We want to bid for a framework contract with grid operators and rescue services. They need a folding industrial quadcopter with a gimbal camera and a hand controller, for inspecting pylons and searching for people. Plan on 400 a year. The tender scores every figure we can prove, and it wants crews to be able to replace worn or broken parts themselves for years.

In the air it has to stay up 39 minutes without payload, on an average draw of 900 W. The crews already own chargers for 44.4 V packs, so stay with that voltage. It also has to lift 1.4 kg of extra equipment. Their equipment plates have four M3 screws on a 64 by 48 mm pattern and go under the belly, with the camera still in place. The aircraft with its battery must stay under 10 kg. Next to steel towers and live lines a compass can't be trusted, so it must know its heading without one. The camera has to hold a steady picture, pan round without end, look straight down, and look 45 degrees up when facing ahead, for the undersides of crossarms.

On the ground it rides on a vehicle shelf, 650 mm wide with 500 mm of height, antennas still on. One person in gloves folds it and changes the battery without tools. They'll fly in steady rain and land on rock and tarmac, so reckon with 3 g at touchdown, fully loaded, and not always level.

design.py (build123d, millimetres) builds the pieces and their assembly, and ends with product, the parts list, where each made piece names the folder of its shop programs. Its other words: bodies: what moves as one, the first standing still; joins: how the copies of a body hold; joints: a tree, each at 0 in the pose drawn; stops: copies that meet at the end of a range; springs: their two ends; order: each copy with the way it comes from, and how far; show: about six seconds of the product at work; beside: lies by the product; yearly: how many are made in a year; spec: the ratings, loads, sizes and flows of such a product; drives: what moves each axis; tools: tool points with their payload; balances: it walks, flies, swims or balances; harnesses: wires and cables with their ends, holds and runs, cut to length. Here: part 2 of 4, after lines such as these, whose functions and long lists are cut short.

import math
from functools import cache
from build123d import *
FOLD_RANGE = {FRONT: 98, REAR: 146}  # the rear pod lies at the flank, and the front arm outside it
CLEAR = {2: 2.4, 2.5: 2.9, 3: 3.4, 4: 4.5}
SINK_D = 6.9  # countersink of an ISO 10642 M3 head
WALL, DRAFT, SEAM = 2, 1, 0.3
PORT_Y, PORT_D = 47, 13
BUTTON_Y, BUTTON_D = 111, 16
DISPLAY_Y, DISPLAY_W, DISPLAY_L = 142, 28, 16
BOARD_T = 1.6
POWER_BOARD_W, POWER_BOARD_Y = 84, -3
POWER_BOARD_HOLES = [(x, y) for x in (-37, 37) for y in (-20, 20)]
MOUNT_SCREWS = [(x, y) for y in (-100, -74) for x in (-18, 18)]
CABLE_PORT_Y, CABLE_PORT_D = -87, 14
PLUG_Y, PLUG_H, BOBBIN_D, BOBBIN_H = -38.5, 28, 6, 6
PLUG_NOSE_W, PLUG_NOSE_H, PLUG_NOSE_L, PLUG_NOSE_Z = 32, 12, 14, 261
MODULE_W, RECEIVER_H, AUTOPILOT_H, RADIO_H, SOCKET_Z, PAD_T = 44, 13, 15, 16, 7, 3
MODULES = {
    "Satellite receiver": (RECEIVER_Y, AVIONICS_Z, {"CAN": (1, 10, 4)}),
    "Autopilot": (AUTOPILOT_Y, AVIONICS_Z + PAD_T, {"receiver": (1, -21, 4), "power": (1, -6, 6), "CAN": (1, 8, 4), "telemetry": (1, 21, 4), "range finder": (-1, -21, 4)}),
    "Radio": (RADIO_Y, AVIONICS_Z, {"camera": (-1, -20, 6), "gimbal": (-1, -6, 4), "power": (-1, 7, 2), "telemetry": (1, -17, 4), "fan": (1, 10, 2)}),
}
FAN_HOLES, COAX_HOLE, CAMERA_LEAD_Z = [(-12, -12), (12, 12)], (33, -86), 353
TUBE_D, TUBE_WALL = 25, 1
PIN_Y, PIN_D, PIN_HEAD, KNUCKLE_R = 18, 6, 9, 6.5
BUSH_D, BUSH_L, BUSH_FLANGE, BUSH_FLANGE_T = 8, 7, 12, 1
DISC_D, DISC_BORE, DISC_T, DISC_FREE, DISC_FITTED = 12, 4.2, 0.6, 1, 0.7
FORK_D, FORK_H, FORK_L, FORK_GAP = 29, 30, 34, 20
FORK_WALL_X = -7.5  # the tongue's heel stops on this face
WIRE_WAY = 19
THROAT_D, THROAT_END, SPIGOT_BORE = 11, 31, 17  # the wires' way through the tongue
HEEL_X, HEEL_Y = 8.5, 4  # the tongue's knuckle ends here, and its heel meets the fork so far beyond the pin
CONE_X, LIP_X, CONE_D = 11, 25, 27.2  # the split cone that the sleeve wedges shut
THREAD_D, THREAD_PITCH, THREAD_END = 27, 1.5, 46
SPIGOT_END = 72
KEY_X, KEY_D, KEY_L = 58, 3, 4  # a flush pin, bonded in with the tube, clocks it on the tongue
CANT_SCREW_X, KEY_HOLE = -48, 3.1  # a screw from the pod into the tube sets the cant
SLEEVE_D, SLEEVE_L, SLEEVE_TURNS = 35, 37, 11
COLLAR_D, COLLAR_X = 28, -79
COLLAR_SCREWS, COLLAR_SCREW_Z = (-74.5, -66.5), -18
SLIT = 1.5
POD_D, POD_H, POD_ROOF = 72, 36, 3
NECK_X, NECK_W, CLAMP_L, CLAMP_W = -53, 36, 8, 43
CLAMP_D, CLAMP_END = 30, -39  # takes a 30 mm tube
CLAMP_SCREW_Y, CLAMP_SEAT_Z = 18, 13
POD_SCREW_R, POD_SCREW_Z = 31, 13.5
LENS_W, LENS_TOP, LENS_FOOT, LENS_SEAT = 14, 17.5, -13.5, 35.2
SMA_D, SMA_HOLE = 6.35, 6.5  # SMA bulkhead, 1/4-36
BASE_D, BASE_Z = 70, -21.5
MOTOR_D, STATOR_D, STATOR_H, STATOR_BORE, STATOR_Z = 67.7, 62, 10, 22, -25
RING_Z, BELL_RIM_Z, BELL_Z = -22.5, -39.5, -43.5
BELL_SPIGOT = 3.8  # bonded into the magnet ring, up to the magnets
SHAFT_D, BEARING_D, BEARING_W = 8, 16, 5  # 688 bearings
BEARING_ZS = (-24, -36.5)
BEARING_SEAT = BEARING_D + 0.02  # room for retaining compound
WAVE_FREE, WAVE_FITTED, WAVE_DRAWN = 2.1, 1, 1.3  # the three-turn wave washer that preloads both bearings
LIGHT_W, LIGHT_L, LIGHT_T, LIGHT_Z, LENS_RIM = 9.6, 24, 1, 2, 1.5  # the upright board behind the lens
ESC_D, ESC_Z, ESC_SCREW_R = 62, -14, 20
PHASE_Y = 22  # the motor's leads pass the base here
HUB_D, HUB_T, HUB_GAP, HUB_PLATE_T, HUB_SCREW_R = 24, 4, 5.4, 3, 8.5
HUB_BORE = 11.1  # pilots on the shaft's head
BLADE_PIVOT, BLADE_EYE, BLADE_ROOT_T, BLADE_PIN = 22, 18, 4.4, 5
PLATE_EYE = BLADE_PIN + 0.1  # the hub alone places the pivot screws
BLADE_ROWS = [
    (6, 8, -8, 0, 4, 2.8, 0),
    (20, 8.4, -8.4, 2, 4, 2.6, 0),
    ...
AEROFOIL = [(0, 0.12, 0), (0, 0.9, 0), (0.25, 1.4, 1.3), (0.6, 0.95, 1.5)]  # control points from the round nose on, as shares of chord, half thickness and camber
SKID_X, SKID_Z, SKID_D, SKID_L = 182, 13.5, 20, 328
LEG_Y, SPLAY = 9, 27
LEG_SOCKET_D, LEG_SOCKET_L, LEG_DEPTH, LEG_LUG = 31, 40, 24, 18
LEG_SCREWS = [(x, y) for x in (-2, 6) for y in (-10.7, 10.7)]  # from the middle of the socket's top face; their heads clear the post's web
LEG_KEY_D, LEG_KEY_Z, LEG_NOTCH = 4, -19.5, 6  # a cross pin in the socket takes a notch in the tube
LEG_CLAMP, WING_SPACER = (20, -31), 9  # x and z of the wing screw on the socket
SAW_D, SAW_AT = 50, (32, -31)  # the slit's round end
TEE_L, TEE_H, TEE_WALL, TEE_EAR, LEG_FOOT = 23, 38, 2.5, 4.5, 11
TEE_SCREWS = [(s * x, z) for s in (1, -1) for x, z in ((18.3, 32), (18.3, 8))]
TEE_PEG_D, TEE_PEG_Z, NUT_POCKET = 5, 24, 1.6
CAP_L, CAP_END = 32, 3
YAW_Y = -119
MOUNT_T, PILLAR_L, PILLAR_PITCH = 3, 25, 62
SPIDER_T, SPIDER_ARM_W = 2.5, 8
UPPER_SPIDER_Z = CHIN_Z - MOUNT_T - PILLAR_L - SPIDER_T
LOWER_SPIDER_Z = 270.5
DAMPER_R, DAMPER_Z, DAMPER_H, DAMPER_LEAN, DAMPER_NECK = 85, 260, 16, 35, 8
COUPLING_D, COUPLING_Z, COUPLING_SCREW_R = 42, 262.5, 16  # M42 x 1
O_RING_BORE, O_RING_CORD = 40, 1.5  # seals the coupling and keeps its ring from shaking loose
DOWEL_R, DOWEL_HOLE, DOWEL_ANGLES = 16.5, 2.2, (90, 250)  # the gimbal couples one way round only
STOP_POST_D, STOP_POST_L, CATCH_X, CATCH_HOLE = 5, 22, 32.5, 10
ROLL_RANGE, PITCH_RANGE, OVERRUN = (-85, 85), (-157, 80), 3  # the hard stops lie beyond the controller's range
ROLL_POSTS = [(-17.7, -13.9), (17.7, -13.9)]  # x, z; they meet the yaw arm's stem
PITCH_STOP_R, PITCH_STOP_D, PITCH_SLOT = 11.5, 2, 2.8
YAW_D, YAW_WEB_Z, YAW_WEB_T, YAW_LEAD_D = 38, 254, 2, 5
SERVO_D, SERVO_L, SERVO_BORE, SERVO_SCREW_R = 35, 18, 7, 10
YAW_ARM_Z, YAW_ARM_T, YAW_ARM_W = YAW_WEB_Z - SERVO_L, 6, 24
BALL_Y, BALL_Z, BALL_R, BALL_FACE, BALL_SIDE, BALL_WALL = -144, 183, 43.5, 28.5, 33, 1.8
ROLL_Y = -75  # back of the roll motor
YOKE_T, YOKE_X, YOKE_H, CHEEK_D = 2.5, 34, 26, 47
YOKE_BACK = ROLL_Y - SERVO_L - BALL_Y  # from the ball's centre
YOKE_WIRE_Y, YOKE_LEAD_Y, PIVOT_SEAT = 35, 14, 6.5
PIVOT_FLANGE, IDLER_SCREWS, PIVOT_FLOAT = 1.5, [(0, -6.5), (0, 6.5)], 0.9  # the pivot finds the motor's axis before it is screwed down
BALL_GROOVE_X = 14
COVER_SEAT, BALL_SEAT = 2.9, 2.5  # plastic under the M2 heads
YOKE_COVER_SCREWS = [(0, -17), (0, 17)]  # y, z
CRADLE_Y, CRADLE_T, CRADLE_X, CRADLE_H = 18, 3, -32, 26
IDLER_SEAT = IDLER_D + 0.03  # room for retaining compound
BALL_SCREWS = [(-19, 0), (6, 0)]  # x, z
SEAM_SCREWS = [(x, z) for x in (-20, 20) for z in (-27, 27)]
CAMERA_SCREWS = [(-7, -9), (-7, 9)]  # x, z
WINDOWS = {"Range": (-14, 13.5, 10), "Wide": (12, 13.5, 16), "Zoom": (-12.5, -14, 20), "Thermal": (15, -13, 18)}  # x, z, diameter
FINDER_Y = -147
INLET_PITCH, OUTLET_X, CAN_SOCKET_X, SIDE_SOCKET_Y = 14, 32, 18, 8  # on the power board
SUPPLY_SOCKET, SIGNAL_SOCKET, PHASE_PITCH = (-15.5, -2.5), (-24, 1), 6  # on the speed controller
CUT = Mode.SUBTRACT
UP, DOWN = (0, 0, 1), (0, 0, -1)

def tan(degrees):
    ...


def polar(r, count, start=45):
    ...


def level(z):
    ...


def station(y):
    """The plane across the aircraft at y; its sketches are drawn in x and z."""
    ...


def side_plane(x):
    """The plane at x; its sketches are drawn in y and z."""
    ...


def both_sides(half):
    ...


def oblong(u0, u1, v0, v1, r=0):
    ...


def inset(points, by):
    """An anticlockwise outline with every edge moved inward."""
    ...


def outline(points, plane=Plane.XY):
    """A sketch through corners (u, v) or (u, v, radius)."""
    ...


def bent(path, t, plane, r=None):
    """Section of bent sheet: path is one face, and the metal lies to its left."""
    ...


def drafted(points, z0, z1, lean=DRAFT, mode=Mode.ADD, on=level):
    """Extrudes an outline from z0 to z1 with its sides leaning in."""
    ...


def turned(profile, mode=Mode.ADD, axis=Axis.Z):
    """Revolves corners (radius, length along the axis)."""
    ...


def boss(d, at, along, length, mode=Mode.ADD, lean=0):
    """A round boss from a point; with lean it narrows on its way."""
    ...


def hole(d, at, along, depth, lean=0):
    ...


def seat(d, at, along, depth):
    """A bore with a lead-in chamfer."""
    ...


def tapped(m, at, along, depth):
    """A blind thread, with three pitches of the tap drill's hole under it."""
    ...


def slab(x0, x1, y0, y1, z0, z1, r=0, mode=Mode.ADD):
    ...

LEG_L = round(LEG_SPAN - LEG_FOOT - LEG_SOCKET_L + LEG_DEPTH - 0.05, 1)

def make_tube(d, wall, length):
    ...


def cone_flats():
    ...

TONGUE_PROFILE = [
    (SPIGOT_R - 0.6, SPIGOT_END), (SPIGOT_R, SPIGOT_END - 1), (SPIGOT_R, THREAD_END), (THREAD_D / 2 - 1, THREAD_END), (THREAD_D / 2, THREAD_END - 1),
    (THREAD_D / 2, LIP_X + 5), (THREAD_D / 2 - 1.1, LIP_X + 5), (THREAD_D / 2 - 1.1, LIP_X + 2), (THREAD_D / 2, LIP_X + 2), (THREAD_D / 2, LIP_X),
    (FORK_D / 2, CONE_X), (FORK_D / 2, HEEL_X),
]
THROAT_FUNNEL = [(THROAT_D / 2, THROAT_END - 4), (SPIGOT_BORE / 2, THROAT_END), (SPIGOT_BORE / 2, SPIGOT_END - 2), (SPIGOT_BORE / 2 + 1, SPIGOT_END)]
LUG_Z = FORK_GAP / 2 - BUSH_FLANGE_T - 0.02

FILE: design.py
def make_tongue(end):
    """Front and rear differ in the heel, which ends the fold."""
    face, r, inside = KNUCKLE_R + 0.5, KNUCKLE_R, THROAT_D / 2 + 0.2
    heel = Vector(FORK_WALL_X, HEEL_Y).rotate(Axis.Z, -FOLD_RANGE[end])
    crown = Vector(-r, 0).rotate(Axis.Z, 14 - FOLD_RANGE[end])
    with BuildPart() as tongue:
        turned([(0, SPIGOT_END), *TONGUE_PROFILE, (FORK_D / 2, face), (0, face)], axis=Axis.X)
        slab(0, LIP_X + 0.3, -FORK_D, 0, -FORK_D, FORK_D, mode=CUT)
        cone_flats()
        with BuildSketch():
            with Locations((0, PIN_Y)):
                Circle(r)
            add(outline([(-5.5, PIN_Y - 3), (-0.5, inside, 8), (HEEL_X, inside), (HEEL_X, PIN_Y), (heel.X, PIN_Y + heel.Y), (0.99 * crown.X, PIN_Y + 0.99 * crown.Y)]))
        extrude(amount=LUG_Z, both=True)
        hole(THROAT_D, (0, 0, 0), (1, 0, 0), THROAT_END)
        turned([(0, THROAT_END - 4), *THROAT_FUNNEL, (0, SPIGOT_END)], CUT, Axis.X)
        for way in (1, -1):
            seat(BUSH_D, (0, PIN_Y, way * LUG_Z), (0, 0, -way), LUG_Z)
        hole(KEY_D + 0.03, (KEY_X, 0, 0), (0, 1, 0), TUBE_D)
    return tongue.part


SLEEVE_PROFILE = [(15.4, 0), (16, 0.6), (16, 4), (SLEEVE_D / 2, 5.5), (SLEEVE_D / 2, SLEEVE_L - 7), (16.3, SLEEVE_L - 5.8), (16.3, SLEEVE_L - 1), (15.3, SLEEVE_L)]
SLEEVE_BORE = [(FORK_D / 2, 0), (CONE_D / 2, LIP_X - CONE_X), (CONE_D / 2, 20), (THREAD_D / 2, 20), (THREAD_D / 2, SLEEVE_L)]
FLUTES, FLUTE_D, FLUTE_DEPTH = 10, 9, 1.1


def make_sleeve():
    with BuildPart() as sleeve:
        turned(SLEEVE_PROFILE + SLEEVE_BORE[::-1])
        with BuildSketch():
            with PolarLocations(SLEEVE_D / 2 + FLUTE_D / 2 - FLUTE_DEPTH, FLUTES):
                Circle(FLUTE_D / 2)
        extrude(amount=SLEEVE_L, mode=CUT)
    return sleeve.part


EAR_Z = FORK_H / 2 - 1
# The head slides in one ear and presses the knuckle against the other.
PIN_SHOULDER = LUG_Z + BUSH_FLANGE_T
PIN_PROFILE = [(PIN_D / 2 - 0.3, 0.3 - EAR_Z), (PIN_D / 2 - 0.01, 0.8 - EAR_Z), (PIN_D / 2 - 0.01, PIN_SHOULDER), (PIN_HEAD / 2 - 0.01, PIN_SHOULDER), (PIN_HEAD / 2 - 0.01, EAR_Z + 1.8)]
PIN_THREAD_L = 9
PIN_HEX, PIN_HEX_L, PIN_PILOT_L = 4, 2.5, 3.2  # a key holds the pin while its screw is set or undone
PIN_SOCKET = PIN_HEX + 0.06  # for an ISO 2936 hexagon key


def make_hinge_pin():
    head = PIN_PROFILE[-1][1]
    with BuildPart() as pin:
        add(make_round(PIN_PROFILE))
        tapped(4, (0, 0, PIN_PROFILE[0][1]), UP, PIN_THREAD_L)
        hole(PIN_HEX, (0, 0, head), DOWN, PIN_PILOT_L)
        hole(PIN_HEX, (0, 0, head - PIN_PILOT_L), DOWN, 0.29 * PIN_HEX, 59)
        with BuildSketch(level(head)):
            RegularPolygon(PIN_SOCKET / 2, 6, major_radius=False)
        extrude(amount=-PIN_HEX_L, mode=CUT)
    return pin.part


def make_round(profile):
    """A solid turned piece: hinge pin, motor shaft or pitch pivot."""
    with BuildPart() as piece:
        turned([(0, profile[0][1]), *profile, (0, profile[-1][1])])
    return piece.part


def make_collar():
    """Steps the 25 mm tube up to the pod's 30 mm clamp."""
    with BuildPart() as collar:
        with BuildSketch(side_plane(COLLAR_X)) as section:
            Circle(COLLAR_D / 2)
            Polygon((-6, 0), (-6, -22), (6, -22), (6, 0), align=None)
            fillet(section.vertices().filter_by(lambda v: abs(abs(v.X) - 6) < 0.01 and v.Y > -20), 3.2)
        extrude(amount=NECK_X - COLLAR_X)
        extrude(outline([(-61, -22), (NECK_X, -22), (NECK_X, -15.5), (-56, -15.5, 3.2)], Plane.XZ), 8, both=True, mode=CUT)
        boss(CLAMP_D - 0.05, (NECK_X, 0, 0), (1, 0, 0), CLAMP_END - NECK_X)
        hole(CLEAR[3], (CANT_SCREW_X, 0, 0), DOWN, CLAMP_D)
        seat(TUBE_D + 0.05, (COLLAR_X, 0, 0), (1, 0, 0), CLAMP_END - COLLAR_X)
        slab(COLLAR_X, CLAMP_END, -SLIT / 2, SLIT / 2, -25, 0, mode=CUT)
        for x in COLLAR_SCREWS:
            hole(CLEAR[3], (x, 0, COLLAR_SCREW_Z), (0, 1, 0), 8)
            hole(3, (x, 0, COLLAR_SCREW_Z), (0, -1, 0), 8)
    return collar.part


# ---- Pods


def lens_outline(grow, x):
    half = LENS_W / 2 + grow
    return outline(both_sides([(half - 0.7, LENS_FOOT - grow, 5 + grow), (half, LENS_TOP + grow, 1.7)]), side_plane(x))


def make_pod_housing():
    r, top = POD_D / 2, POD_H / 2
    with BuildPart() as pod:
        with BuildSketch() as plan:
            Circle(r)
            neck = [(-20, NECK_W / 2), (NECK_X + CLAMP_L + 3, NECK_W / 2, 5.5), (NECK_X + CLAMP_L, CLAMP_W / 2), (NECK_X, CLAMP_W / 2)]
            add(outline(neck + [(x, -y, *rest) for x, y, *rest in reversed(neck)]))
            fillet(plan.vertices().filter_by(lambda v: abs(abs(v.Y) - NECK_W / 2) < 0.01 and v.X > -33), 9)
        extrude(amount=top, both=True)
        with BuildSketch(level(-top)) as room:
            Circle(r - WALL)
            with Locations(*polar(POD_SCREW_R, 4)):
                Circle(4.2, mode=CUT)
            fillet(room.vertices().filter_by(lambda v: abs(math.hypot(v.X, v.Y) - r + WALL) < 0.01 and abs(v.Y) > 1), 5.3)
        extrude(amount=POD_H - POD_ROOF, mode=CUT)
        slab(NECK_X, NECK_X + CLAMP_L + 0.2, -CLAMP_W, CLAMP_W, 0, top, mode=CUT)
        hole(CLAMP_D, (NECK_X, 0, 0), (1, 0, 0), CLAMP_END - NECK_X)
        hole(WIRE_WAY, (CLAMP_END, 0, 0), (1, 0, 0), 10)
        hole(3, (CANT_SCREW_X, 0, 0), DOWN, top)
        for y in (-CLAMP_SCREW_Y, CLAMP_SCREW_Y):
            tapped(3, (NECK_X + CLAMP_L / 2, y, 0), DOWN, 8)
        for x, y in polar(POD_SCREW_R, 4):
            hole(CLEAR[3], (x, y, top), DOWN, POD_H)
            hole(6, (x, y, top), DOWN, top - POD_SCREW_Z)
        hole(SMA_HOLE, (0, 0, top), DOWN, POD_ROOF)
        with BuildSketch(level(top)):  # cooling pattern round the antenna
            with PolarLocations(17.5, 12):
                SlotOverall(8, 3.4)
            with PolarLocations(25, 18):
                Circle(2)
        extrude(amount=-1.6, mode=CUT)
        slab(LENS_SEAT, r, -LENS_W, LENS_W, -top, top, mode=CUT)
        extrude(lens_outline(-1.8, LENS_SEAT), -3, mode=CUT)
    return pod.part


def make_pod_clamp():
    with BuildPart() as cap:
        section = both_sides([(CLAMP_W / 2, 0.6), (CLAMP_W / 2, CLAMP_SEAT_Z), (14.5, CLAMP_SEAT_Z), (14.5, POD_H / 2, 1)])
        extrude(outline(section, side_plane(NECK_X)), CLAMP_L)
        hole(CLAMP_D, (NECK_X, 0, 0), (1, 0, 0), CLAMP_L)
        for y in (-CLAMP_SCREW_Y, CLAMP_SCREW_Y):
            hole(CLEAR[3], (NECK_X + CLAMP_L / 2, y, 0), UP, CLAMP_SEAT_Z)
    return cap.part


def lens_skin():
    with BuildPart() as skin:
        loft([lens_outline(0, LENS_SEAT), lens_outline(-0.1, LENS_SEAT + 2.8), lens_outline(-1.2, LENS_SEAT + 3.8)], ruled=True)
    return skin.part


def make_lens():
    with BuildPart() as lens:
        add(lens_skin())
        extrude(lens_outline(-1.9, LENS_SEAT), -LENS_RIM)
        loft([lens_outline(-3.1, LENS_SEAT - LENS_RIM), lens_outline(-3.3, LENS_SEAT + 1.8)], ruled=True, mode=CUT)
    return lens.part


BASE_PROFILE = [(STATOR_BORE / 2 - 0.5, BEARING_ZS[1]), (STATOR_BORE / 2 - 0.02, BEARING_ZS[1] + 0.5), (STATOR_BORE / 2 - 0.02, STATOR_Z), (13, STATOR_Z), (13, BASE_Z), (BASE_D / 2 - 1, BASE_Z), (BASE_D / 2, BASE_Z + 1), (BASE_D / 2, -POD_H / 2)]
PILOT_R = POD_SCREW_R - 4.25  # centres the base between the housing's four bosses


def make_motor_base():
    top = -POD_H / 2
    with BuildPart() as base:
        turned([(0, BEARING_ZS[1]), *BASE_PROFILE, (PILOT_R, top), (PILOT_R, top + 1), (0, top + 1)])
        for x, y in polar(ESC_SCREW_R, 4):
            boss(5.5, (x, y, top), UP, ESC_Z - top)
            hole(2.5, (x, y, ESC_Z), DOWN, ESC_Z - BASE_Z)
        for x, y in polar(POD_SCREW_R, 4):
            hole(3, (x, y, top), DOWN, top - BASE_Z)
        seat(BEARING_SEAT, (0, 0, top + 1), DOWN, top + 1 - BEARING_ZS[0])
        seat(BEARING_SEAT, (0, 0, BEARING_ZS[1]), UP, BEARING_W)
        hole(14, (0, 0, top), DOWN, 20)
        with BuildSketch(level(BASE_Z)):
            with Locations((0, PHASE_Y)):
                SlotOverall(17, 5.5)
        extrude(amount=5, mode=CUT)
    return base.part


BELL_HUB_Z = BEARING_ZS[1] - 1
BELL_INSIDE = [(5.2, BEARING_ZS[1]), (5.2, BELL_HUB_Z), (12, BELL_HUB_Z), (12, BELL_Z + 2.5), (30, BELL_Z + 2.5), (30, BELL_RIM_Z + BELL_SPIGOT), (MOTOR_D / 2 - 1.03, BELL_RIM_Z + BELL_SPIGOT), (MOTOR_D / 2 - 1.03, BELL_RIM_Z)]
BELL_OUTSIDE = [(30.5, BELL_Z), (MOTOR_D / 2, BELL_RIM_Z - 1), (MOTOR_D / 2, BELL_RIM_Z)]


def make_bell():
    with BuildPart() as bell:
        turned([(SHAFT_D / 2, BELL_Z), *BELL_OUTSIDE, *BELL_INSIDE[::-1], (SHAFT_D / 2, BEARING_ZS[1])])
        with BuildSketch(level(BELL_Z)):  # windows between six spokes; two of them take the blades' nuts
            with PolarLocations(0, 6):
                add(outline([(14, -5, 3), (26.5, -11.5, 3), (26.5, 11.5, 3), (14, 5, 3)]))
        extrude(amount=2.5, mode=CUT)
        with BuildSketch(level(BELL_Z)):  # notches in the rim that fan the windings
            with PolarLocations(36, 12, 15):
                SlotOverall(13, 7)
        extrude(amount=2, mode=CUT)
        for x, y in polar(HUB_SCREW_R, 4):
            hole(3, (x, y, BELL_Z), UP, BELL_HUB_Z - BELL_Z)
    return bell.part


CLIP_Z = BEARING_ZS[0] + BEARING_W + WAVE_FITTED
JOURNAL_R, BELL_SEAT_R = SHAFT_D / 2 - 0.005, SHAFT_D / 2 + 0.014  # g6, so that the inner rings slide under the preload, and s6
SHAFT_PROFILE = [(3.6, CLIP_Z + 2.4), (JOURNAL_R, CLIP_Z + 2), (JOURNAL_R, CLIP_Z + 0.9), (3.8, CLIP_Z + 0.9), (3.8, CLIP_Z), (JOURNAL_R, CLIP_Z), (JOURNAL_R, BEARING_ZS[1]), (BELL_SEAT_R, BEARING_ZS[1] - 0.5), (BELL_SEAT_R, BELL_Z), (5.5, BELL_Z), (5.5, BELL_Z - 2)]


def hub_plan(z):
    with BuildSketch(level(z)) as plan:
        SlotCenterToCenter(2 * BLADE_PIVOT, BLADE_EYE)
        Circle(HUB_D / 2 + 0.5)
        fillet(plan.vertices().filter_by(lambda v: 1 < abs(v.X) < HUB_D / 2), 8)
    return plan.sketch


def make_hub():
    with BuildPart() as hub:
        extrude(hub_plan(BELL_Z), -HUB_T)
        boss(HUB_D, (0, 0, BELL_Z), DOWN, HUB_T + HUB_GAP)
        seat(HUB_BORE, (0, 0, BELL_Z), DOWN, HUB_T + HUB_GAP)
        for x, y in polar(HUB_SCREW_R, 4):
            hole(CLEAR[3], (x, y, BELL_Z), DOWN, HUB_T + HUB_GAP)
        for x in (-BLADE_PIVOT, BLADE_PIVOT):
            hole(BLADE_PIN, (x, 0, BELL_Z), DOWN, HUB_T)
    return hub.part


def make_hub_plate():
    with BuildPart() as plate:
        extrude(hub_plan(0), HUB_PLATE_T)
        with BuildSketch():
            Circle(4)
            with Locations(*polar(HUB_SCREW_R, 4)):
                Circle(CLEAR[3] / 2)
            with GridLocations(2 * BLADE_PIVOT, 0, 2, 1):
                Circle(PLATE_EYE / 2)
        extrude(amount=HUB_PLATE_T, mode=CUT)
    return plate.part


def blade_chord(row, hand):
    """Leading edge, crest and trailing edge of a blade section's mean line."""
    x, lead, trail, pitch, thick, land, droop = row
    crest = lead + 0.4 * (trail - lead)
    camber = 0.03 * (lead - trail) * min(pitch / 7, 1)
    return [Vector(x, hand * y, y * tan(pitch) - droop + rise) for y, rise in ((lead, 0), (crest, camber), (trail, 0))]


def make_blade(hand):
    """hand 1 turns anticlockwise seen from above."""
    sections = []
    for row in BLADE_ROWS:
        lead, crest, trail = blade_chord(row, hand)
        thick, land = Vector(0, 0, row[4] / 2), Vector(0, 0, row[5] / 2)
        camber = crest - lead - (trail - lead) * 0.4
        upper, lower = ([*[lead + (trail - lead) * u + thick * (s * t) + camber * c for u, t, c in AEROFOIL], trail + land * s] for s in (1, -1))
        sections.append(Face(Wire([Edge.make_bezier(*upper), Edge.make_line(upper[-1], lower[-1]), Edge.make_bezier(*lower[::-1]), Edge.make_line(lower[0], upper[0])])))
    with BuildPart() as blade:
        loft(sections)
        with BuildSketch():
            Circle(BLADE_EYE / 2)
            Rectangle(13, BLADE_EYE, align=(Align.MIN, Align.CENTER))
        extrude(amount=BLADE_ROOT_T / 2, both=True)
        hole(BLADE_PIN + 0.2, (0, 0, BLADE_ROOT_T / 2), DOWN, BLADE_ROOT_T)
    return blade.part


# ---- Landing gear

LEG_FACE = Plane.XY.rotated((0, SPLAY, 0))  # the belly, as the socket sees it


def make_leg_socket():
    """z runs up the leg from the middle of the slanted top face, x outward."""
    with BuildPart() as leg_socket:
        with BuildSketch(level(-LEG_SOCKET_L)) as section:
            Circle(LEG_SOCKET_D / 2)
            Polygon((0, -7), (25, -7), (25, 7), (0, 7), align=None)
            fillet(section.vertices().filter_by(lambda v: abs(abs(v.Y) - 7) < 0.01 and v.X < 20), 3.2)
        extrude(amount=LEG_LUG)
        boss(LEG_SOCKET_D, (0, 0, -LEG_SOCKET_L), UP, LEG_SOCKET_L + 12)
        split(bisect_by=LEG_FACE, keep=Keep.BOTTOM)
        seat(TUBE_D + 0.1, (0, 0, -LEG_SOCKET_L), UP, LEG_DEPTH)
        hole(LEG_KEY_D, (0, -LEG_SOCKET_D, LEG_KEY_Z), (0, 1, 0), 2 * LEG_SOCKET_D)
        hole(SAW_D, (SAW_AT[0], -SLIT / 2, SAW_AT[1]), (0, 1, 0), SLIT)
        hole(CLEAR[4], (LEG_CLAMP[0], 0, LEG_CLAMP[1]), (0, 1, 0), 7)
        hole(4, (LEG_CLAMP[0], 0, LEG_CLAMP[1]), (0, -1, 0), 7)
        for point in LEG_SCREWS:
            tapped(4, LEG_FACE.from_local_coords(point), -LEG_FACE.z_dir, 7.5)
    return leg_socket.part


def make_leg_tube():
    with BuildPart() as tube:
        add(make_tube(TUBE_D, TUBE_WALL, LEG_L))
        hole(TEE_PEG_D + 0.1, (0, -TUBE_D, TEE_PEG_Z - LEG_FOOT), (0, 1, 0), 2 * TUBE_D)
        with BuildSketch(Plane.XZ), Locations((0, LEG_L)):
            SlotOverall(2 * LEG_NOTCH, LEG_KEY_D + 0.1, rotation=90)
        extrude(amount=TUBE_D, both=True, mode=CUT)
    return tube.part


def tee_skin():
    r, foot = TUBE_D / 2 + TEE_WALL, SKID_D / 2 + TEE_WALL
    with BuildPart() as skin:
        turned([(0, 0), (foot - 0.5, 0), (r, LEG_FOOT - 1), (r, TEE_H), (0, TEE_H)])
        extrude(outline([(0, TEE_H), (r, TEE_H - 0.4), (r, TEE_H + 1), (0, TEE_H + 1)], Plane.YZ), r + 1, both=True, mode=CUT)
        boss(2 * foot + 0.8, (0, 0, 0), (0, 1, 0), TEE_L, lean=DRAFT)
        for x, z in TEE_SCREWS[:2]:
            drafted(oblong(-x - 4, x + 4, z - 4, z + 4, 3.5), 0, TEE_EAR, on=station)
        with BuildSketch(station(TEE_EAR)), Locations(*TEE_SCREWS[:2]):
            RegularPolygon(2.55, 6, major_radius=False, rotation=90)
        extrude(amount=NUT_POCKET, mode=CUT)
        split(bisect_by=station(SEAM), keep=Keep.BOTTOM)
    return skin.part


def make_tee_half():
    """Two of these close round a leg, one from each end of the skid; z runs up the leg."""
    with BuildPart() as tee:
        add(tee_skin())
        turned([(0, 1), (SKID_D / 2 - 0.6, 1), (TUBE_D / 2, LEG_FOOT), (TUBE_D / 2, TEE_H + 1), (0, TEE_H + 1)], CUT)
        hole(SKID_D + 0.05, (0, TEE_L, 0), (0, -1, 0), TEE_L, -0.55)
        boss(TEE_PEG_D, (0, TUBE_D / 2 + 0.5, TEE_PEG_Z), (0, -1, 0), 2.5)  # keys the leg
        for x, z in TEE_SCREWS:
            hole(CLEAR[2.5], (x, 0, z), (0, 1, 0), TEE_EAR)
    return tee.part


def cap_skin():
    with BuildPart() as skin:
        turned([(0, -CAP_END), (SKID_Z, -CAP_END, 1.5), (SKID_Z, 4), (12.2, 5.5), (12, CAP_L - CAP_END), (0, CAP_L - CAP_END)])
    return skin.part


def make_skid_cap():
    with BuildPart() as cap:
        add(cap_skin())
        hole(SKID_D - 0.8, (0, 0, 0), UP, CAP_L)
    return cap.part


# ---- Gimbal mount, drawn about the yaw axis

PILLARS = [(x * PILLAR_PITCH / 2, y * PILLAR_PITCH / 2) for x in (-1, 1) for y in (-1, 1)]
FINDER_SCREWS = [(x, FINDER_Y - YAW_Y) for x in (-11, 11)]
CATCH_POSTS = [(-CATCH_X, 0), (CATCH_X, 0)]  # they pass freely through the lower spider, and catch it if the dampers let go
DOWELS = [polar(DOWEL_R, 1, angle)[0] for angle in DOWEL_ANGLES]


def make_mount_plate():
    with BuildPart() as plate:
        extrude(outline(both_sides([(36.5, -36.5, 5), (36.5, 38, 6), (24, 52, 4)])), MOUNT_T)
        with BuildSketch():
            with Locations(*[(x, y - YAW_Y) for x, y in MOUNT_SCREWS], *PILLARS):
                Circle(CLEAR[3] / 2)
            with Locations(*FINDER_SCREWS):
                Circle(CLEAR[3] / 2)
            with Locations((0, CABLE_PORT_Y - YAW_Y)):
                Circle(CABLE_PORT_D / 2 + 1)
            with Locations((0, -4)):
                RectangleRounded(52, 26, 6)
        extrude(amount=MOUNT_T, mode=CUT)
        for x, y in PILLARS:
            hole(SINK_D, (x, y, MOUNT_T), DOWN, 1.8, 45)
    return plate.part


def spider_arms(z, way):
    """Adds four bent arms to a hub whose underside is at z; their eyes lie above (1) or below (-1) the dampers."""
    lean = math.radians(DAMPER_LEAN)
    normal, slope = Vector(math.sin(lean), 0, math.cos(lean)), Vector(math.cos(lean), 0, -math.sin(lean))
    eye = Vector(DAMPER_R, 0, DAMPER_Z - z) + normal * (DAMPER_H / 2 if way > 0 else -DAMPER_H / 2 - SPIDER_T)
    with BuildPart() as arm:
        extrude(bent([(42 if way > 0 else 20, 0), (eye.X + eye.Z / tan(DAMPER_LEAN), 0), (eye.X, eye.Z)], SPIDER_T, Plane.XZ, 4), SPIDER_ARM_W / 2, both=True)
        with BuildSketch(Plane(eye, x_dir=slope, z_dir=normal)):
            Circle(DAMPER_NECK)
        extrude(amount=SPIDER_T)
        hole(DAMPER_NECK, eye, normal, SPIDER_T)
    with PolarLocations(0, 4, 45):
        add(arm.part)


def make_upper_spider():
    with BuildPart() as spider:
        with BuildSketch():
            RectangleRounded(PILLAR_PITCH + 11, PILLAR_PITCH + 11, 5)
            RectangleRounded(PILLAR_PITCH - 5, PILLAR_PITCH - 5, 10, mode=CUT)
        extrude(amount=SPIDER_T)
        spider_arms(UPPER_SPIDER_Z, 1)
        for x, y in PILLARS + CATCH_POSTS:
            hole(CLEAR[3], (x, y, 0), UP, SPIDER_T)
    return spider.part


def make_lower_spider():
    with BuildPart() as spider:
        with BuildSketch():
            Circle(24)
            SlotCenterToCenter(2 * CATCH_X, CATCH_HOLE + 6)
            with Locations(*CATCH_POSTS):
                Circle(CATCH_HOLE / 2, mode=CUT)
            Circle(10, mode=CUT)
            with Locations(*polar(COUPLING_SCREW_R, 4)):
                Circle(CLEAR[2.5] / 2, mode=CUT)
        extrude(amount=SPIDER_T)
        spider_arms(LOWER_SPIDER_Z, -1)
    return spider.part


SOCKET_TOP = LOWER_SPIDER_Z - COUPLING_Z
GIMBAL_SOCKET_PROFILE = [(COUPLING_D / 2 - 0.7, 0), (COUPLING_D / 2, 0.7), (COUPLING_D / 2, SOCKET_TOP - 2), (O_RING_BORE / 2, SOCKET_TOP - 2), (O_RING_BORE / 2, SOCKET_TOP)]
COUPLING_BORE = 25


def make_gimbal_socket():
    with BuildPart() as gimbal_socket:
        turned([(COUPLING_BORE / 2, 0), *GIMBAL_SOCKET_PROFILE, (COUPLING_BORE / 2, SOCKET_TOP)])
        for x, y in polar(COUPLING_SCREW_R, 4):
            hole(2.5, (x, y, 0), UP, SOCKET_TOP)
        for x, y in DOWELS:
            hole(DOWEL_HOLE, (x, y, 0), UP, SOCKET_TOP)
    return gimbal_socket.part


FLANGE_T, RING_THREAD_L = 2, 5.5
RING_PROFILE = [(22.4, 7.7), (23, 7.1), (23, -3.4), (22.4, -4)]
RING_BORE = [(COUPLING_D / 2 + 0.55, 7.7), (COUPLING_D / 2 + 0.2, 7.3), (COUPLING_D / 2 + 0.2, RING_THREAD_L), (COUPLING_D / 2, RING_THREAD_L)]
RING_BORE += [(COUPLING_D / 2, 0), (COUPLING_D / 2 + 0.2, 0), (COUPLING_D / 2 + 0.2, -FLANGE_T), (YAW_D / 2 + 0.2, -FLANGE_T), (YAW_D / 2 + 0.2, -4)]


def make_coupling_ring():
    with BuildPart() as ring:
        turned(RING_PROFILE + RING_BORE[::-1])
    return ring.part


WEB_Z = YAW_WEB_Z - COUPLING_Z
YAW_PROFILE = [(YAW_D / 2 - 0.3, WEB_Z - SERVO_L + 0.6), (YAW_D / 2, WEB_Z - SERVO_L + 0.9), (YAW_D / 2, -FLANGE_T), (20.3, -FLANGE_T), (20.3, 0)]
YAW_BORE = [(SERVO_D / 2 + 0.3, WEB_Z - SERVO_L + 0.6), (SERVO_D / 2 + 0.3, WEB_Z), (SERVO_BORE / 2, WEB_Z)]
YAW_SEAM = (YAW_D / 2 - 0.3, -17.8, -17)  # radius and edges of a groove round the skirt


def make_yaw_housing():
    with BuildPart() as housing:
        turned([*YAW_PROFILE, (SERVO_BORE / 2, 0), *YAW_BORE[::-1]])
        turned(oblong(YAW_SEAM[0], YAW_D, *YAW_SEAM[1:]), CUT)
        hole(COUPLING_BORE + 2, (0, 0, 0), DOWN, -WEB_Z - YAW_WEB_T)
        for x, y in polar(SERVO_SCREW_R, 4):
            hole(CLEAR[2.5], (x, y, WEB_Z), UP, YAW_WEB_T)
        hole(YAW_LEAD_D, (SERVO_SCREW_R, 0, WEB_Z), UP, YAW_WEB_T)
        for x, y in DOWELS:
            hole(2, (x, y, 0), DOWN, 5)
    return housing.part


YAW_REACH, YAW_DROP = ROLL_Y - YAW_Y, BALL_Z - YAW_ARM_Z
YAW_GROOVE, YAW_GROOVE_D = [(0, 0, -YAW_ARM_T), (0, 21, -YAW_ARM_T), (0, YAW_REACH, -29), (0, YAW_REACH, YAW_DROP)], 6


def make_yaw_arm():
    """Hangs from the yaw motor and carries the roll motor; the wires lie in a groove along its inside."""
    t, front, drop = YAW_ARM_T, YAW_REACH, YAW_DROP
    with BuildPart() as arm:
        section = [(0, 0), (24, 0), (front + t, -26), (front + t, drop), (front, drop), (front, -29, 7), (21, -t, 7), (0, -t)]
        extrude(outline(section, Plane.YZ), YAW_ARM_W / 2, both=True)
        for plane in (Plane((0, 0, -t), x_dir=(1, 0, 0), z_dir=UP), Plane((0, front + t, drop), x_dir=(1, 0, 0), z_dir=(0, -1, 0))):
            with BuildSketch(plane) as disc:
                Circle(YAW_D / 2)
                Rectangle(YAW_ARM_W, 21, align=(Align.CENTER, Align.MIN))
                fillet(disc.vertices().filter_by(lambda v: 5 < v.Y < 20), 6)
            extrude(amount=t)
        with BuildLine() as way:
            FilletPolyline(*YAW_GROOVE, radius=7)
        with BuildSketch(Plane(YAW_GROOVE[0], x_dir=(0, 0, -1), z_dir=(0, 1, 0))):
            Circle(YAW_GROOVE_D / 2)
        sweep(path=way.line, mode=CUT)
        hole(SERVO_BORE, (0, 0, 0), DOWN, t)
        hole(SERVO_BORE + 1, (0, front, drop), (0, 1, 0), 4)
        for u, v in polar(SERVO_SCREW_R, 4):
            hole(CLEAR[2.5], (u, v, 0), DOWN, t)
            hole(5.2, (u, v, -2.5), DOWN, t)
            hole(CLEAR[2.5], (u, front, drop + v), (0, 1, 0), t)
            hole(5.2, (u, front + 2.5, drop + v), (0, 1, 0), t)
    return arm.part


# ---- Yoke and ball, drawn about the ball's centre

CHEEK_X = YOKE_X + YOKE_T

def make_yoke():
    with BuildPart() as yoke:
        extrude(bent([(CHEEK_X, 0), (CHEEK_X, YOKE_BACK), (-CHEEK_X, YOKE_BACK), (-CHEEK_X, 0)], YOKE_T, Plane.XY, 3), YOKE_H / 2, both=True)
        for x, z in ROLL_POSTS:
            boss(10, (x, YOKE_BACK, z), (0, -1, 0), YOKE_T)
            hole(CLEAR[3], (x, YOKE_BACK, z), (0, -1, 0), YOKE_T)
        for side in (1, -1):
            boss(CHEEK_D, (side * YOKE_X, 0, 0), (side, 0, 0), YOKE_T)
            for y, z in YOKE_COVER_SCREWS:
                hole(2, (side * YOKE_X, y, z), (side, 0, 0), YOKE_T)
        for u, v, d in [(0, 0, SERVO_BORE), *[(*p, CLEAR[2.5]) for p in polar(SERVO_SCREW_R, 4)]]:
            hole(d, (u, YOKE_BACK, v), (0, -1, 0), YOKE_T)
            hole(d, (YOKE_X, u, v), (1, 0, 0), YOKE_T)
        for y in (YOKE_WIRE_Y, YOKE_LEAD_Y):
            hole(SERVO_BORE, (YOKE_X, y, 0), (1, 0, 0), YOKE_T)
        hole(PIVOT_SEAT, (-YOKE_X, 0, 0), (-1, 0, 0), YOKE_T)
        for y, z in IDLER_SCREWS:
            hole(2, (-YOKE_X, y, z), (-1, 0, 0), YOKE_T)
        with BuildSketch(side_plane(-YOKE_X)):  # the cradle's stop pin runs in this slot
            SlotArc(Edge.make_circle(PITCH_STOP_R, start_angle=-PITCH_RANGE[1] - 1, end_angle=1 - PITCH_RANGE[0]), PITCH_SLOT)
        extrude(amount=-YOKE_T, mode=CUT)
    return yoke.part


def yoke_cover_body(wall=0):
    """z runs outward from the cheek, y toward the roll motor."""
    with BuildPart() as body:
        with BuildSketch(Plane.XZ):
            with BuildLine():
                rim, crown = (CHEEK_D / 2 - 1.3 * wall, 0), (12 - wall / 3, 8.5 - wall)
                Polyline(crown, (0, crown[1]), (0, 0), rim)
                RadiusArc(crown, rim, 30)
            make_face()
        revolve(axis=Axis.Z)
        drafted(inset(oblong(-YOKE_H / 2, YOKE_H / 2, 0, YOKE_BACK - 5.5), wall), 0, 7 - wall, 15)
    return body.part


def yoke_cover_skin():
    with BuildPart() as skin:
        add(yoke_cover_body())
        for y, x in YOKE_COVER_SCREWS:
            hole(4.3, (x, y, COVER_SEAT), UP, 7, -DRAFT)
            hole(CLEAR[2], (x, y, 0), UP, COVER_SEAT)
    return skin.part


def make_yoke_cover():
    with BuildPart() as room:
        add(yoke_cover_body(1.4))
        for y, x in YOKE_COVER_SCREWS:
            hole(6.6, (x, y, 0), UP, 8, -DRAFT)
    with BuildPart() as cover:
        add(yoke_cover_skin())
        add(room.part, mode=CUT)
    return cover.part


PIVOT_PROFILE = [(1.6, 8.5), (1.994, 8.1), (1.994, 4), (2.5, 4), (2.5, 0), (9, 0), (9, -PIVOT_FLANGE)]  # the bearing floats on its g6 journal


def make_pitch_pivot():
    with BuildPart() as pivot:
        add(make_round(PIVOT_PROFILE))
        for y, x in IDLER_SCREWS:
            hole(2 + PIVOT_FLOAT, (x, y, 0), DOWN, PIVOT_FLANGE)
    return pivot.part


def make_cradle():
    """Joins the pitch motor, the idler bearing, the camera block and the ball"""
    face, back = YOKE_X - SERVO_L, CRADLE_Y + CRADLE_T
    with BuildPart() as cradle:
        plan = [(face, -13), (face, back, 2), (CRADLE_X + 1.5, back, 6), (CRADLE_X + 1.5, -9), (-26.5, -9), (-26.5, CRADLE_Y, 3.2), (face - 2.5, CRADLE_Y, 3.2), (face - 2.5, -13)]
        extrude(outline(plan), CRADLE_H / 2, both=True)
        boss(13, (CRADLE_X, 0, 0), (1, 0, 0), 2)
        seat(IDLER_SEAT, (CRADLE_X, 0, 0), (1, 0, 0), 4)
        hole(7.5, (CRADLE_X, 0, 0), (1, 0, 0), 6)
        hole(PITCH_STOP_D + 0.05, (CRADLE_X, PITCH_STOP_R, 0), (1, 0, 0), 6)
        for y, z, d in [(0, 0, SERVO_BORE), *[(*p, CLEAR[2.5]) for p in polar(SERVO_SCREW_R, 4)]]:
            hole(d, (face, y, z), (-1, 0, 0), 2.5)
        for y, z in polar(SERVO_SCREW_R, 4):
            hole(CLEAR[2.5], (CRADLE_X, y, z), (1, 0, 0), 6)  # lets a driver through to the motor's screws
        for x, z in BALL_SCREWS:
            hole(2, (x, back, z), (0, -1, 0), CRADLE_T)
        for x, z in CAMERA_SCREWS:
            hole(CLEAR[2.5], (x, back, z), (0, -1, 0), CRADLE_T)
    return cradle.part


def ball_body(way, wall=0):
    """The front (-1) or rear (1) half of the ball; z runs from the seam toward its pole."""
    side, top = BALL_SIDE - wall, (BALL_FACE if way < 0 else BALL_R - 0.5) - wall
    with BuildPart() as body:
        Sphere(BALL_R - wall, rotation=(0, 0, 90))
        extrude(outline(both_sides([(side, 0), (side - top * tan(DRAFT), top)]), Plane.XZ), BALL_R + 1, both=True, mode=Mode.INTERSECT)
        for x in () if wall else (-BALL_GROOVE_X, BALL_GROOVE_X):  # two seams run round the ball
            r = math.sqrt(BALL_R**2 - x**2)
            turned([(r - 0.4, x), (r + 0.6, x - 1.2), (r + 0.6, x + 1.2)], CUT, Axis.X)
    return body.part


def ball_openings(motor_side):
    hole(SERVO_D + 1.2, (motor_side * 28, 0, 0), (motor_side, 0, 0), 8)
    hole(2 * PITCH_STOP_R + 4, (-motor_side * 28, 0, 0), (-motor_side, 0, 0), 8)


def lap(play, mode):
    """The lip along the seam at the top and bottom of the ball."""
    with BuildSketch() as band:
        Circle(BALL_R - BALL_WALL / 2 + play)
        Circle(BALL_R - BALL_WALL - (1 if play else 0), mode=CUT)
        Rectangle(2 * (28 + play), 2 * BALL_R, mode=Mode.INTERSECT)
    extrude(band.sketch, 1.6 if play else -1.5, mode=mode)


def ball_front_skin():
    with BuildPart() as skin:
        add(ball_body(-1))
        for x, z, d in WINDOWS.values():
            hole(d + 0.2, (x, z, BALL_FACE), DOWN, 0.9)
            hole(d - 2, (x, z, BALL_FACE), DOWN, BALL_WALL)
    return skin.part


def make_ball_front():
    with BuildPart() as room:
        add(ball_body(-1, BALL_WALL))
        for x, z in SEAM_SCREWS:
            hole(4.4, (x, z, 0), UP, BALL_FACE, -0.5)
    with BuildPart() as shell:
        add(ball_front_skin())
        add(room.part, mode=CUT)
        for x, z in SEAM_SCREWS:
            hole(1.85, (x, z, 0), UP, 9, 0.6)
        ball_openings(1)
        lap(0.05, CUT)
    return shell.part


def ball_rear_skin():
    with BuildPart() as skin:
        add(ball_body(1))
        for x, z in BALL_SCREWS:
            hole(4.4, (x, z, CRADLE_Y + CRADLE_T + BALL_SEAT), UP, 22, -DRAFT)
            hole(CLEAR[2], (x, z, CRADLE_Y + CRADLE_T), UP, BALL_SEAT)
        for x, z in SEAM_SCREWS:
            hole(4.6, (x, z, BALL_SEAT), UP, 30, -0.5)
            hole(2.6, (x, z, 0), UP, BALL_SEAT)
    return skin.part


def make_ball_rear():
    with BuildPart() as room:
        add(ball_body(1, BALL_WALL))
        for x, z in BALL_SCREWS:
            hole(7, (x, z, CRADLE_Y + CRADLE_T), UP, 24, -DRAFT)
        for x, z in SEAM_SCREWS:
            hole(7, (x, z, 0), UP, 32, -0.5)
    with BuildPart() as shell:
        add(ball_rear_skin())
        add(room.part, mode=CUT)
        ball_openings(1)
        lap(0, Mode.ADD)
    return shell.part


# ---- Standard parts

HEADS = {"ISO4762": {2: (3.8, 2), 2.5: (4.5, 2.5), 3: (5.5, 3), 4: (7, 4)}, "ISO7380": {2.5: (4.7, 1.4), 3: (5.7, 1.65), 4: (7.6, 2.2)}, "TAPPING": {2.2: (4.2, 1.8), 2.9: (5.5, 2.4)}}


@cache
def make_screw(standard, d, length):
    with BuildPart() as screw:
        shank = [(0, -length), (0.38 * d, -length), (d / 2, 0.12 * d - length)]
        if standard == "ISO10642":
            top, head = 0, [(d / 2, -0.62 * d), (1.12 * d, 0)]
        else:
            across, top = HEADS[standard][d]
            crown = [(across / 2, 0.9 * top), (0.45 * across, top)] if standard == "ISO4762" else [(across / 2, 0.2 * top), (0.4 * across, 0.7 * top), (0.25 * across, top)]
            head = [(d / 2, 0), (across / 2, 0), *crown]
        turned([*shank, *head, (0, top)])
        with BuildSketch(level(top)):
            RegularPolygon((0.4 if standard == "ISO4762" else 0.32) * d, 6, major_radius=False)
        extrude(amount=-0.4 * d, mode=CUT)
    return screw.part


def make_ring(outside, bore, length):
    """A washer, bush, spacer or bearing ring."""
    return make_tube(outside, (outside - bore) / 2, length)


def make_bearing_ring(d):
    with BuildPart() as ring:
        turned([(d / 2, 0), (5.3, 0), (5.3, 1.5), (4.8, BEARING_W / 2), (5.3, BEARING_W - 1.5), (5.3, BEARING_W), (d / 2, BEARING_W)])
    return ring.part


def make_hexagon(across, bore, length):
    """A nut or standoff."""
    with BuildPart() as nut:
        with BuildSketch():
            RegularPolygon(across / 2, 6, major_radius=False)
            Circle(bore / 2, mode=CUT)
        extrude(amount=length)
    return nut.part


def make_disc(d, t):
    with BuildPart() as disc:
        boss(d, (0, 0, 0), UP, t)
    return disc.part


def make_flanged_bush(outside, bore, length, flange, t):
    """z = 0 is the underside of the flange."""
    with BuildPart() as bush:
        turned([(bore / 2, t - length), (outside / 2, t - length), (outside / 2, 0), (flange / 2, 0), (flange / 2, t), (bore / 2, t)])
    return bush.part


def make_disc_springs():
    """Two nested discs as fitted, with the small end's face at z = 0."""
    rise = DISC_FITTED - DISC_T
    with BuildPart() as springs:
        turned([(DISC_BORE / 2, 0), (DISC_D / 2, rise), (DISC_D / 2, rise + 2 * DISC_T), (DISC_BORE / 2, 2 * DISC_T)])
    return springs.part


def make_wave_washer():
    return make_ring(10.4, SHAFT_D + 0.2, WAVE_DRAWN)


def make_bobbin():
    with BuildPart() as bobbin:
        turned([(0, 4), (1.5, 4), (1.5, 0), (BOBBIN_D / 2, 0), (BOBBIN_D / 2, BOBBIN_H), (1.5, BOBBIN_H), (1.5, BOBBIN_H + 6), (0, BOBBIN_H + 6)])
    return bobbin.part


def make_fork_liner():
    """Lines the end of the inner tube and the mouth of the fork's wire way."""
    r = WIRE_WAY / 2
    with BuildPart() as liner:
        turned([(r - 1.5, -4, 1), (r + 0.15, -4), (r + 0.15, 0), (r - 1.5, 0, 1.4)])
    return liner.part


def make_o_ring(bore):
    with BuildPart() as ring:
        Torus((bore + O_RING_CORD) / 2, O_RING_CORD / 2)
    return ring.part


def make_clinch_nut():
    with BuildPart() as nut:
        turned([(1.5, -0.9), (2.1, -0.9), (2.1, 0), (3.15, 0), (3.15, 1.5), (1.5, 1.5)])
    return nut.part


def make_insert():
    with BuildPart() as insert:
        turned([(1.5, -4), (2, -4), (2, 0), (1.5, 0)])
    return insert.part


def make_clip(outside, groove, t, gap):
    with BuildPart() as clip:
        with BuildSketch():
            Circle(outside / 2)
            Circle(groove / 2, mode=CUT)
            Rectangle(outside, gap, align=(Align.MIN, Align.CENTER), mode=CUT)
        extrude(amount=t)
    return clip.part


PIVOT_SCREW_D = 5  # shoulder diameter, h8
PIVOT_SCREW_L = 12  # shoulder length, +0.25 / 0
PIVOT_SCREW_M = 4  # thread, major diameter
PIVOT_SCREW_PITCH = 0.7  # thread pitch
PIVOT_SCREW_B = 6  # thread length below the shoulder, neck included
PIVOT_SCREW_NECK = 3  # neck diameter between thread and shoulder
PIVOT_SCREW_NECKW = 1  # neck length, without thread
PIVOT_SCREW_RELIEF = 1  # grinding relief under the head, where the shoulder doesn't guide
PIVOT_SCREW_HEAD = 9  # head diameter
PIVOT_SCREW_K = 4  # head height
PIVOT_SCREW_HEX = 2.5  # hexagon socket, across flats
PIVOT_SCREW_SOCKET = 2  # socket depth


def make_pivot_screw():
    """Its shoulder lies in both hub and plate; the lock nut sets the blade's friction."""
    down = (Align.CENTER, Align.CENTER, Align.MAX)
    with BuildPart() as screw:
        with Locations((0, 0, PIVOT_SCREW_L + PIVOT_SCREW_K)):
            Cylinder(PIVOT_SCREW_HEAD / 2, PIVOT_SCREW_K, align=down)
        chamfer(screw.edges().group_by(Axis.Z)[-1], 0.04 * PIVOT_SCREW_HEAD)
        with BuildSketch(Plane.XY.offset(PIVOT_SCREW_L + PIVOT_SCREW_K)):
            RegularPolygon(PIVOT_SCREW_HEX / 2, 6, major_radius=False)
        extrude(amount=-PIVOT_SCREW_SOCKET, mode=Mode.SUBTRACT)
        with Locations((0, 0, PIVOT_SCREW_L)):
            Cylinder(0.47 * PIVOT_SCREW_D, PIVOT_SCREW_RELIEF, align=down)
        with Locations((0, 0, PIVOT_SCREW_L - PIVOT_SCREW_RELIEF)):
            Cylinder(PIVOT_SCREW_D / 2, PIVOT_SCREW_L - PIVOT_SCREW_RELIEF, align=down)  # the ground shoulder
        chamfer(screw.edges().group_by(Axis.Z)[0], 0.03 * PIVOT_SCREW_D)
        Cylinder(PIVOT_SCREW_NECK / 2, PIVOT_SCREW_NECKW, align=down)
        with Locations((0, 0, -PIVOT_SCREW_NECKW)):
            Cylinder(PIVOT_SCREW_M / 2, PIVOT_SCREW_B - PIVOT_SCREW_NECKW, align=down)  # the thread, at its major diameter
        chamfer(screw.edges().group_by(Axis.Z)[0], 0.6 * PIVOT_SCREW_PITCH)
    return screw.part


def make_lock_nut():
    with BuildPart() as nut:
        add(make_hexagon(7, 4, 3.2))
        turned([(2, 3.2), (3.3, 3.2), (2.8, 5), (2, 5)])
    return nut.part


def make_wing_screw():
    with BuildPart() as screw:
        turned([(0, -25), (2, -25), (2, 0), (4, 0), (3.5, 4.6), (0, 4.6)])
        extrude(outline(both_sides([(3, 1), (10, 5, 2), (10, 10.5, 2.5), (5, 10.5, 2), (1.5, 4)]), Plane.XZ), 1.15, both=True)
    return screw.part


def make_port_plug():
    with BuildPart() as plug:
        turned([(0, 1.6), (8.5, 1.6, 0.8), (8.5, 0), (PORT_D / 2, 0), (PORT_D / 2, -WALL - 0.15), (7.3, -WALL - 0.15), (6.3, -WALL - 1.6), (5, -WALL - 1.6), (5, 0), (0, 0)])
    return plug.part


def make_grommet():
    with BuildPart() as grommet:
        turned([(3.25, -1.5), (11, -1.5), (11, 0), (WIRE_WAY / 2 + 0.25, 0), (WIRE_WAY / 2 + 0.25, 3.5), (WIRE_WAY / 2 - 1, 4.5), (3.25, 4.5)])
    return grommet.part


def make_port_bush():
    r = CABLE_PORT_D / 2
    with BuildPart() as bush:
        turned([(r, -0.8, 0.7), (r + 2, -0.8), (r + 2, 0), (r + 1.25, 0), (r + 1.25, MOUNT_T - 0.2), (r, MOUNT_T - 0.2)])
    return bush.part


def make_damper():
    h, neck, plate = DAMPER_H / 2, DAMPER_NECK / 2, DAMPER_H / 2 + SPIDER_T
    with BuildPart() as damper:
        Sphere(10)
        Cylinder(11, DAMPER_H, mode=Mode.INTERSECT)
        turned([(0, -plate - 1.8), (5, -plate - 1.8), (5.8, -plate), (neck, -plate), (neck, plate), (5.8, plate), (5, plate + 1.8), (2.5, plate + 2), (2.5, plate + 13, 1), (0, plate + 13)])
        hole(4, (0, 0, -plate - 2), UP, plate + h)
    return damper.part


# ---- Bought units


def make_stator():
    with BuildPart() as stator:
        with BuildSketch(level(STATOR_Z)):
            Circle(19)
            with PolarLocations(24, 24):
                Rectangle(12, 2.6)
            with PolarLocations(STATOR_D / 2 - 0.75, 24):
                Rectangle(1.2, 6)
            Circle(STATOR_BORE / 2, mode=CUT)
        extrude(amount=-STATOR_H)
    return stator.part


def make_windings():
    with BuildPart() as coil:
        with BuildSketch(Plane((20, 0, STATOR_Z - STATOR_H / 2), x_dir=(0, 1, 0), z_dir=(1, 0, 0))):
            RectangleRounded(5, STATOR_H + 3.6, 2)
            Rectangle(2.6, STATOR_H, mode=CUT)
        extrude(amount=9)
    with BuildPart() as windings:
        turned([(20.5, STATOR_Z + 0.5), (23.5, STATOR_Z + 0.5), (23.5, STATOR_Z + 2), (20.5, STATOR_Z + 2)])
        with PolarLocations(0, 24):
            add(coil.part)
    return windings.part


def make_magnet_ring():
    with BuildPart() as ring:
        turned([(MOTOR_D / 2 - 1, RING_Z), (MOTOR_D / 2, RING_Z), (MOTOR_D / 2, BELL_RIM_Z), (MOTOR_D / 2 - 1, BELL_RIM_Z)])
        with BuildSketch(level(STATOR_Z + 0.5)):
            with PolarLocations(STATOR_D / 2 + 1.2, 28):
                Rectangle(1.7, 5.5)
        extrude(amount=-STATOR_H - 1)
    return ring.part


def make_esc_board():
    with BuildPart() as board:
        with BuildSketch():
            Circle(ESC_D / 2)
            with Locations(*polar(POD_SCREW_R + 3, 4)):
                Circle(8.5, mode=CUT)
            with Locations(*polar(ESC_SCREW_R, 4)):
                Circle(1.35, mode=CUT)
            with Locations(*[(k * PHASE_PITCH, PHASE_Y) for k in (-1, 0, 1)]):
                Circle(2.15 / 2, mode=CUT)
        extrude(amount=BOARD_T)
    return board.part


def make_light_board():
    with BuildPart() as board:
        slab(-LIGHT_L / 2, LIGHT_L / 2, -LIGHT_W / 2, LIGHT_W / 2, 0, LIGHT_T, 3)
    return board.part


def make_power_board():
    with BuildPart() as board:
        with BuildSketch():
            RectangleRounded(POWER_BOARD_W, POWER_BOARD_W, 2)
            with Locations(*POWER_BOARD_HOLES):
                Circle(1.6, mode=CUT)
            with Locations(*[(s * INLET_PITCH / 2, PLUG_Y - POWER_BOARD_Y) for s in (1, -1)]):
                Circle(2.2, mode=CUT)
        extrude(amount=BOARD_T)
    return board.part


def make_pad(w, length, t):
    with BuildPart() as pad:
        slab(-w / 2, w / 2, -length / 2, length / 2, 0, t, 3)
    return pad.part


def make_antenna_socket():
    """z = 0 is the pod's top face."""
    with BuildPart() as jack:
        turned([(0, 8), (SMA_D / 2, 8), (SMA_D / 2, -POD_ROOF), (4.5, -POD_ROOF), (4.5, -POD_ROOF - 2), (1.6, -POD_ROOF - 2), (1.6, -POD_ROOF - 4), (0, -POD_ROOF - 4)])
    return jack.part


def make_antenna(d, height):
    r = d / 2
    with BuildPart() as antenna:
        turned([(5.5, 0), (r + 0.4, 0), (r + 0.4, 14), (r, 14.5), (r - 0.3, height, 1.5), (0, height), (0, 8.5), (SMA_D / 2, 8.5), (SMA_D / 2, 2.5), (5.5, 2.5)])
    return antenna.part


def make_servo_stator():
    """z = 0 is the mounting face; the output face lies at SERVO_L."""
    with BuildPart() as stator:
        turned([(SERVO_BORE / 2, 0), (SERVO_D / 2, 0), (SERVO_D / 2, 8), (7, 8), (7, 15), (SERVO_BORE / 2, 15)])
        for x, y in polar(SERVO_SCREW_R, 4):
            hole(2.5, (x, y, 0), UP, 5)
    return stator.part


def make_servo_rotor():
    with BuildPart() as rotor:
        turned([(7.03, 8.3), (SERVO_D / 2, 8.3), (SERVO_D / 2, SERVO_L - 0.5), (SERVO_D / 2 - 0.5, SERVO_L), (SERVO_BORE / 2, SERVO_L), (SERVO_BORE / 2, 15.05), (7.03, 15.05)])
        for x, y in polar(SERVO_SCREW_R, 4):
            hole(2.5, (x, y, SERVO_L), DOWN, 5)
    return rotor.part


def make_slip_ring_case():
    """z = 0 is the top of the yaw housing's web."""
    with BuildPart() as case:
        turned([(0, 3), (6, 3), (6, 0), (3.4, 0), (3.4, -16), (2.03, -16), (2.03, -10), (0, -10)])
    return case.part


def make_slip_ring_core():
    with BuildPart() as core:
        turned([(0, -10.05), (2, -10.05), (2, -17.2), (3.47, -17.2), (3.47, -19), (0, -19)])
    return core.part


def make_camera_block():
    with BuildPart() as block:
        extrude(outline(oblong(-24, 2, -20, 20, 3), station(CRADLE_Y)), CRADLE_Y + 19)
        boss(58, (0, -19, 0), (0, -1, 0), 4)
        for x, z, d in WINDOWS.values():
            boss(d - 1, (x, -23, z), (0, -1, 0), 3.2)
            hole(d - 4, (x, -26.2, z), (0, 1, 0), 1.5, 40)
        for x, z in CAMERA_SCREWS:
            hole(2.5, (x, CRADLE_Y, z), (0, -1, 0), 5)
        slab(-0.7, 2, -1.6, 1.6, -5.2, 5.2, mode=CUT)  # JST SH socket
    return block.part


def make_pilot_camera():
    """About its trunnions."""
    with BuildPart() as camera:
        extrude(outline(oblong(-15, 15, -15, 15, 5), station(10)), 21)
        chamfer(camera.faces().sort_by(Axis.Y)[0].edges(), 2)
        boss(20, (0, -11, 0), (0, -1, 0), 5)
        hole(15, (0, -16, 0), (0, 1, 0), 2)
        for side in (1, -1):
            hole(2, (side * 15, 0, 0), (-side, 0, 0), 7)
    return camera.part


def make_pilot_lens():
    with BuildPart() as lens:
        turned([(0, 0), (7.5, 0), (7.5, 3), (5, 3), (4.5, 2.2), (2.5, 3.2), (0, 3.5)])
    return lens.part


def make_range_finder():
    """z = 0 is its mounting face."""
    with BuildPart() as finder:
        extrude(outline(oblong(-17, 17, -17, 0, 4), station(7)), 17)
        chamfer(finder.faces().sort_by(Axis.Y)[0].edges(), 1)
        for x in (-7.5, 7.5):
            extrude(outline(oblong(x - 6.5, x + 6.5, -14, -3, 3), station(-10)), -0.6, mode=CUT)
        for x, _ in FINDER_SCREWS:
            hole(3, (x, 0, 0), DOWN, 6)
    return finder.part


def gh_socket(ways, at, out, row):
    """The mouth of a JST GH socket."""
    half = 1.25 * ways / 2 + 0.85
    extrude(outline(oblong(-half, half, -2.3, 2.3), Plane(at, x_dir=row, z_dir=out)), -3.2, mode=CUT)


def make_module(name, length, h, screwed=True):
    """A cased avionics unit"""
    with BuildPart() as module:
        slab(-MODULE_W / 2, MODULE_W / 2, -length / 2, length / 2, 0, h, 3)
        chamfer(module.faces().sort_by(Axis.Z)[-1].edges(), 1)
        for side, y, ways in MODULES[name][2].values():
            gh_socket(ways, (side * MODULE_W / 2, y, SOCKET_Z), (side, 0, 0), (0, 1, 0))
        for x in (-16, 16) if screwed else ():
            hole(3, (x, 0, 0), UP, 5)
    return module.part


def make_radio():
    with BuildPart() as radio:
        add(make_module("Radio", 56, RADIO_H))
        for x, y in FAN_HOLES:
            hole(3, (x, y, RADIO_H), DOWN, 7)
        for x in (-7.5, -2.5, 2.5, 7.5):  # air channels under the fan
            slab(x - 1.6, x + 1.6, -28, 28, RADIO_H - 4, RADIO_H, mode=CUT)
    return radio.part


def make_fan():
    with BuildPart() as fan:
        with BuildSketch():
            RectangleRounded(30, 30, 2.5)
            Circle(13.8, mode=CUT)
            Circle(8)
            with PolarLocations(11, 7):
                Rectangle(8, 1, rotation=30)
            with Locations(*FAN_HOLES):
                Circle(1.6, mode=CUT)
        extrude(amount=10)
    return fan.part


def make_button():
    with BuildPart() as button:
        turned([(0, -13), (7, -13), (7, -8), (BUTTON_D / 2, -8), (BUTTON_D / 2, 0), (10, 0), (10, 1), (7, 2.6), (5.5, 2.6), (5, 8, 2.5), (0, 8)])
        gh_socket(2, (0, 0, -13), DOWN, (1, 0, 0))
    return button.part


def make_display():
    w, length = DISPLAY_W / 2, DISPLAY_L / 2
    with BuildPart() as display:
        slab(-w - 1.5, w + 1.5, -length - 1.5, length + 1.5, 0, 0.8, 2)
        slab(-w + 0.1, w - 0.1, -length + 0.1, length - 0.1, -6, 0, 1)
        gh_socket(3, (0, 0, -6), DOWN, (1, 0, 0))
    return display.part


def plug_nose(z):
    return oblong(-PLUG_NOSE_W / 2, PLUG_NOSE_W / 2, z - PLUG_NOSE_H / 2, z + PLUG_NOSE_H / 2)
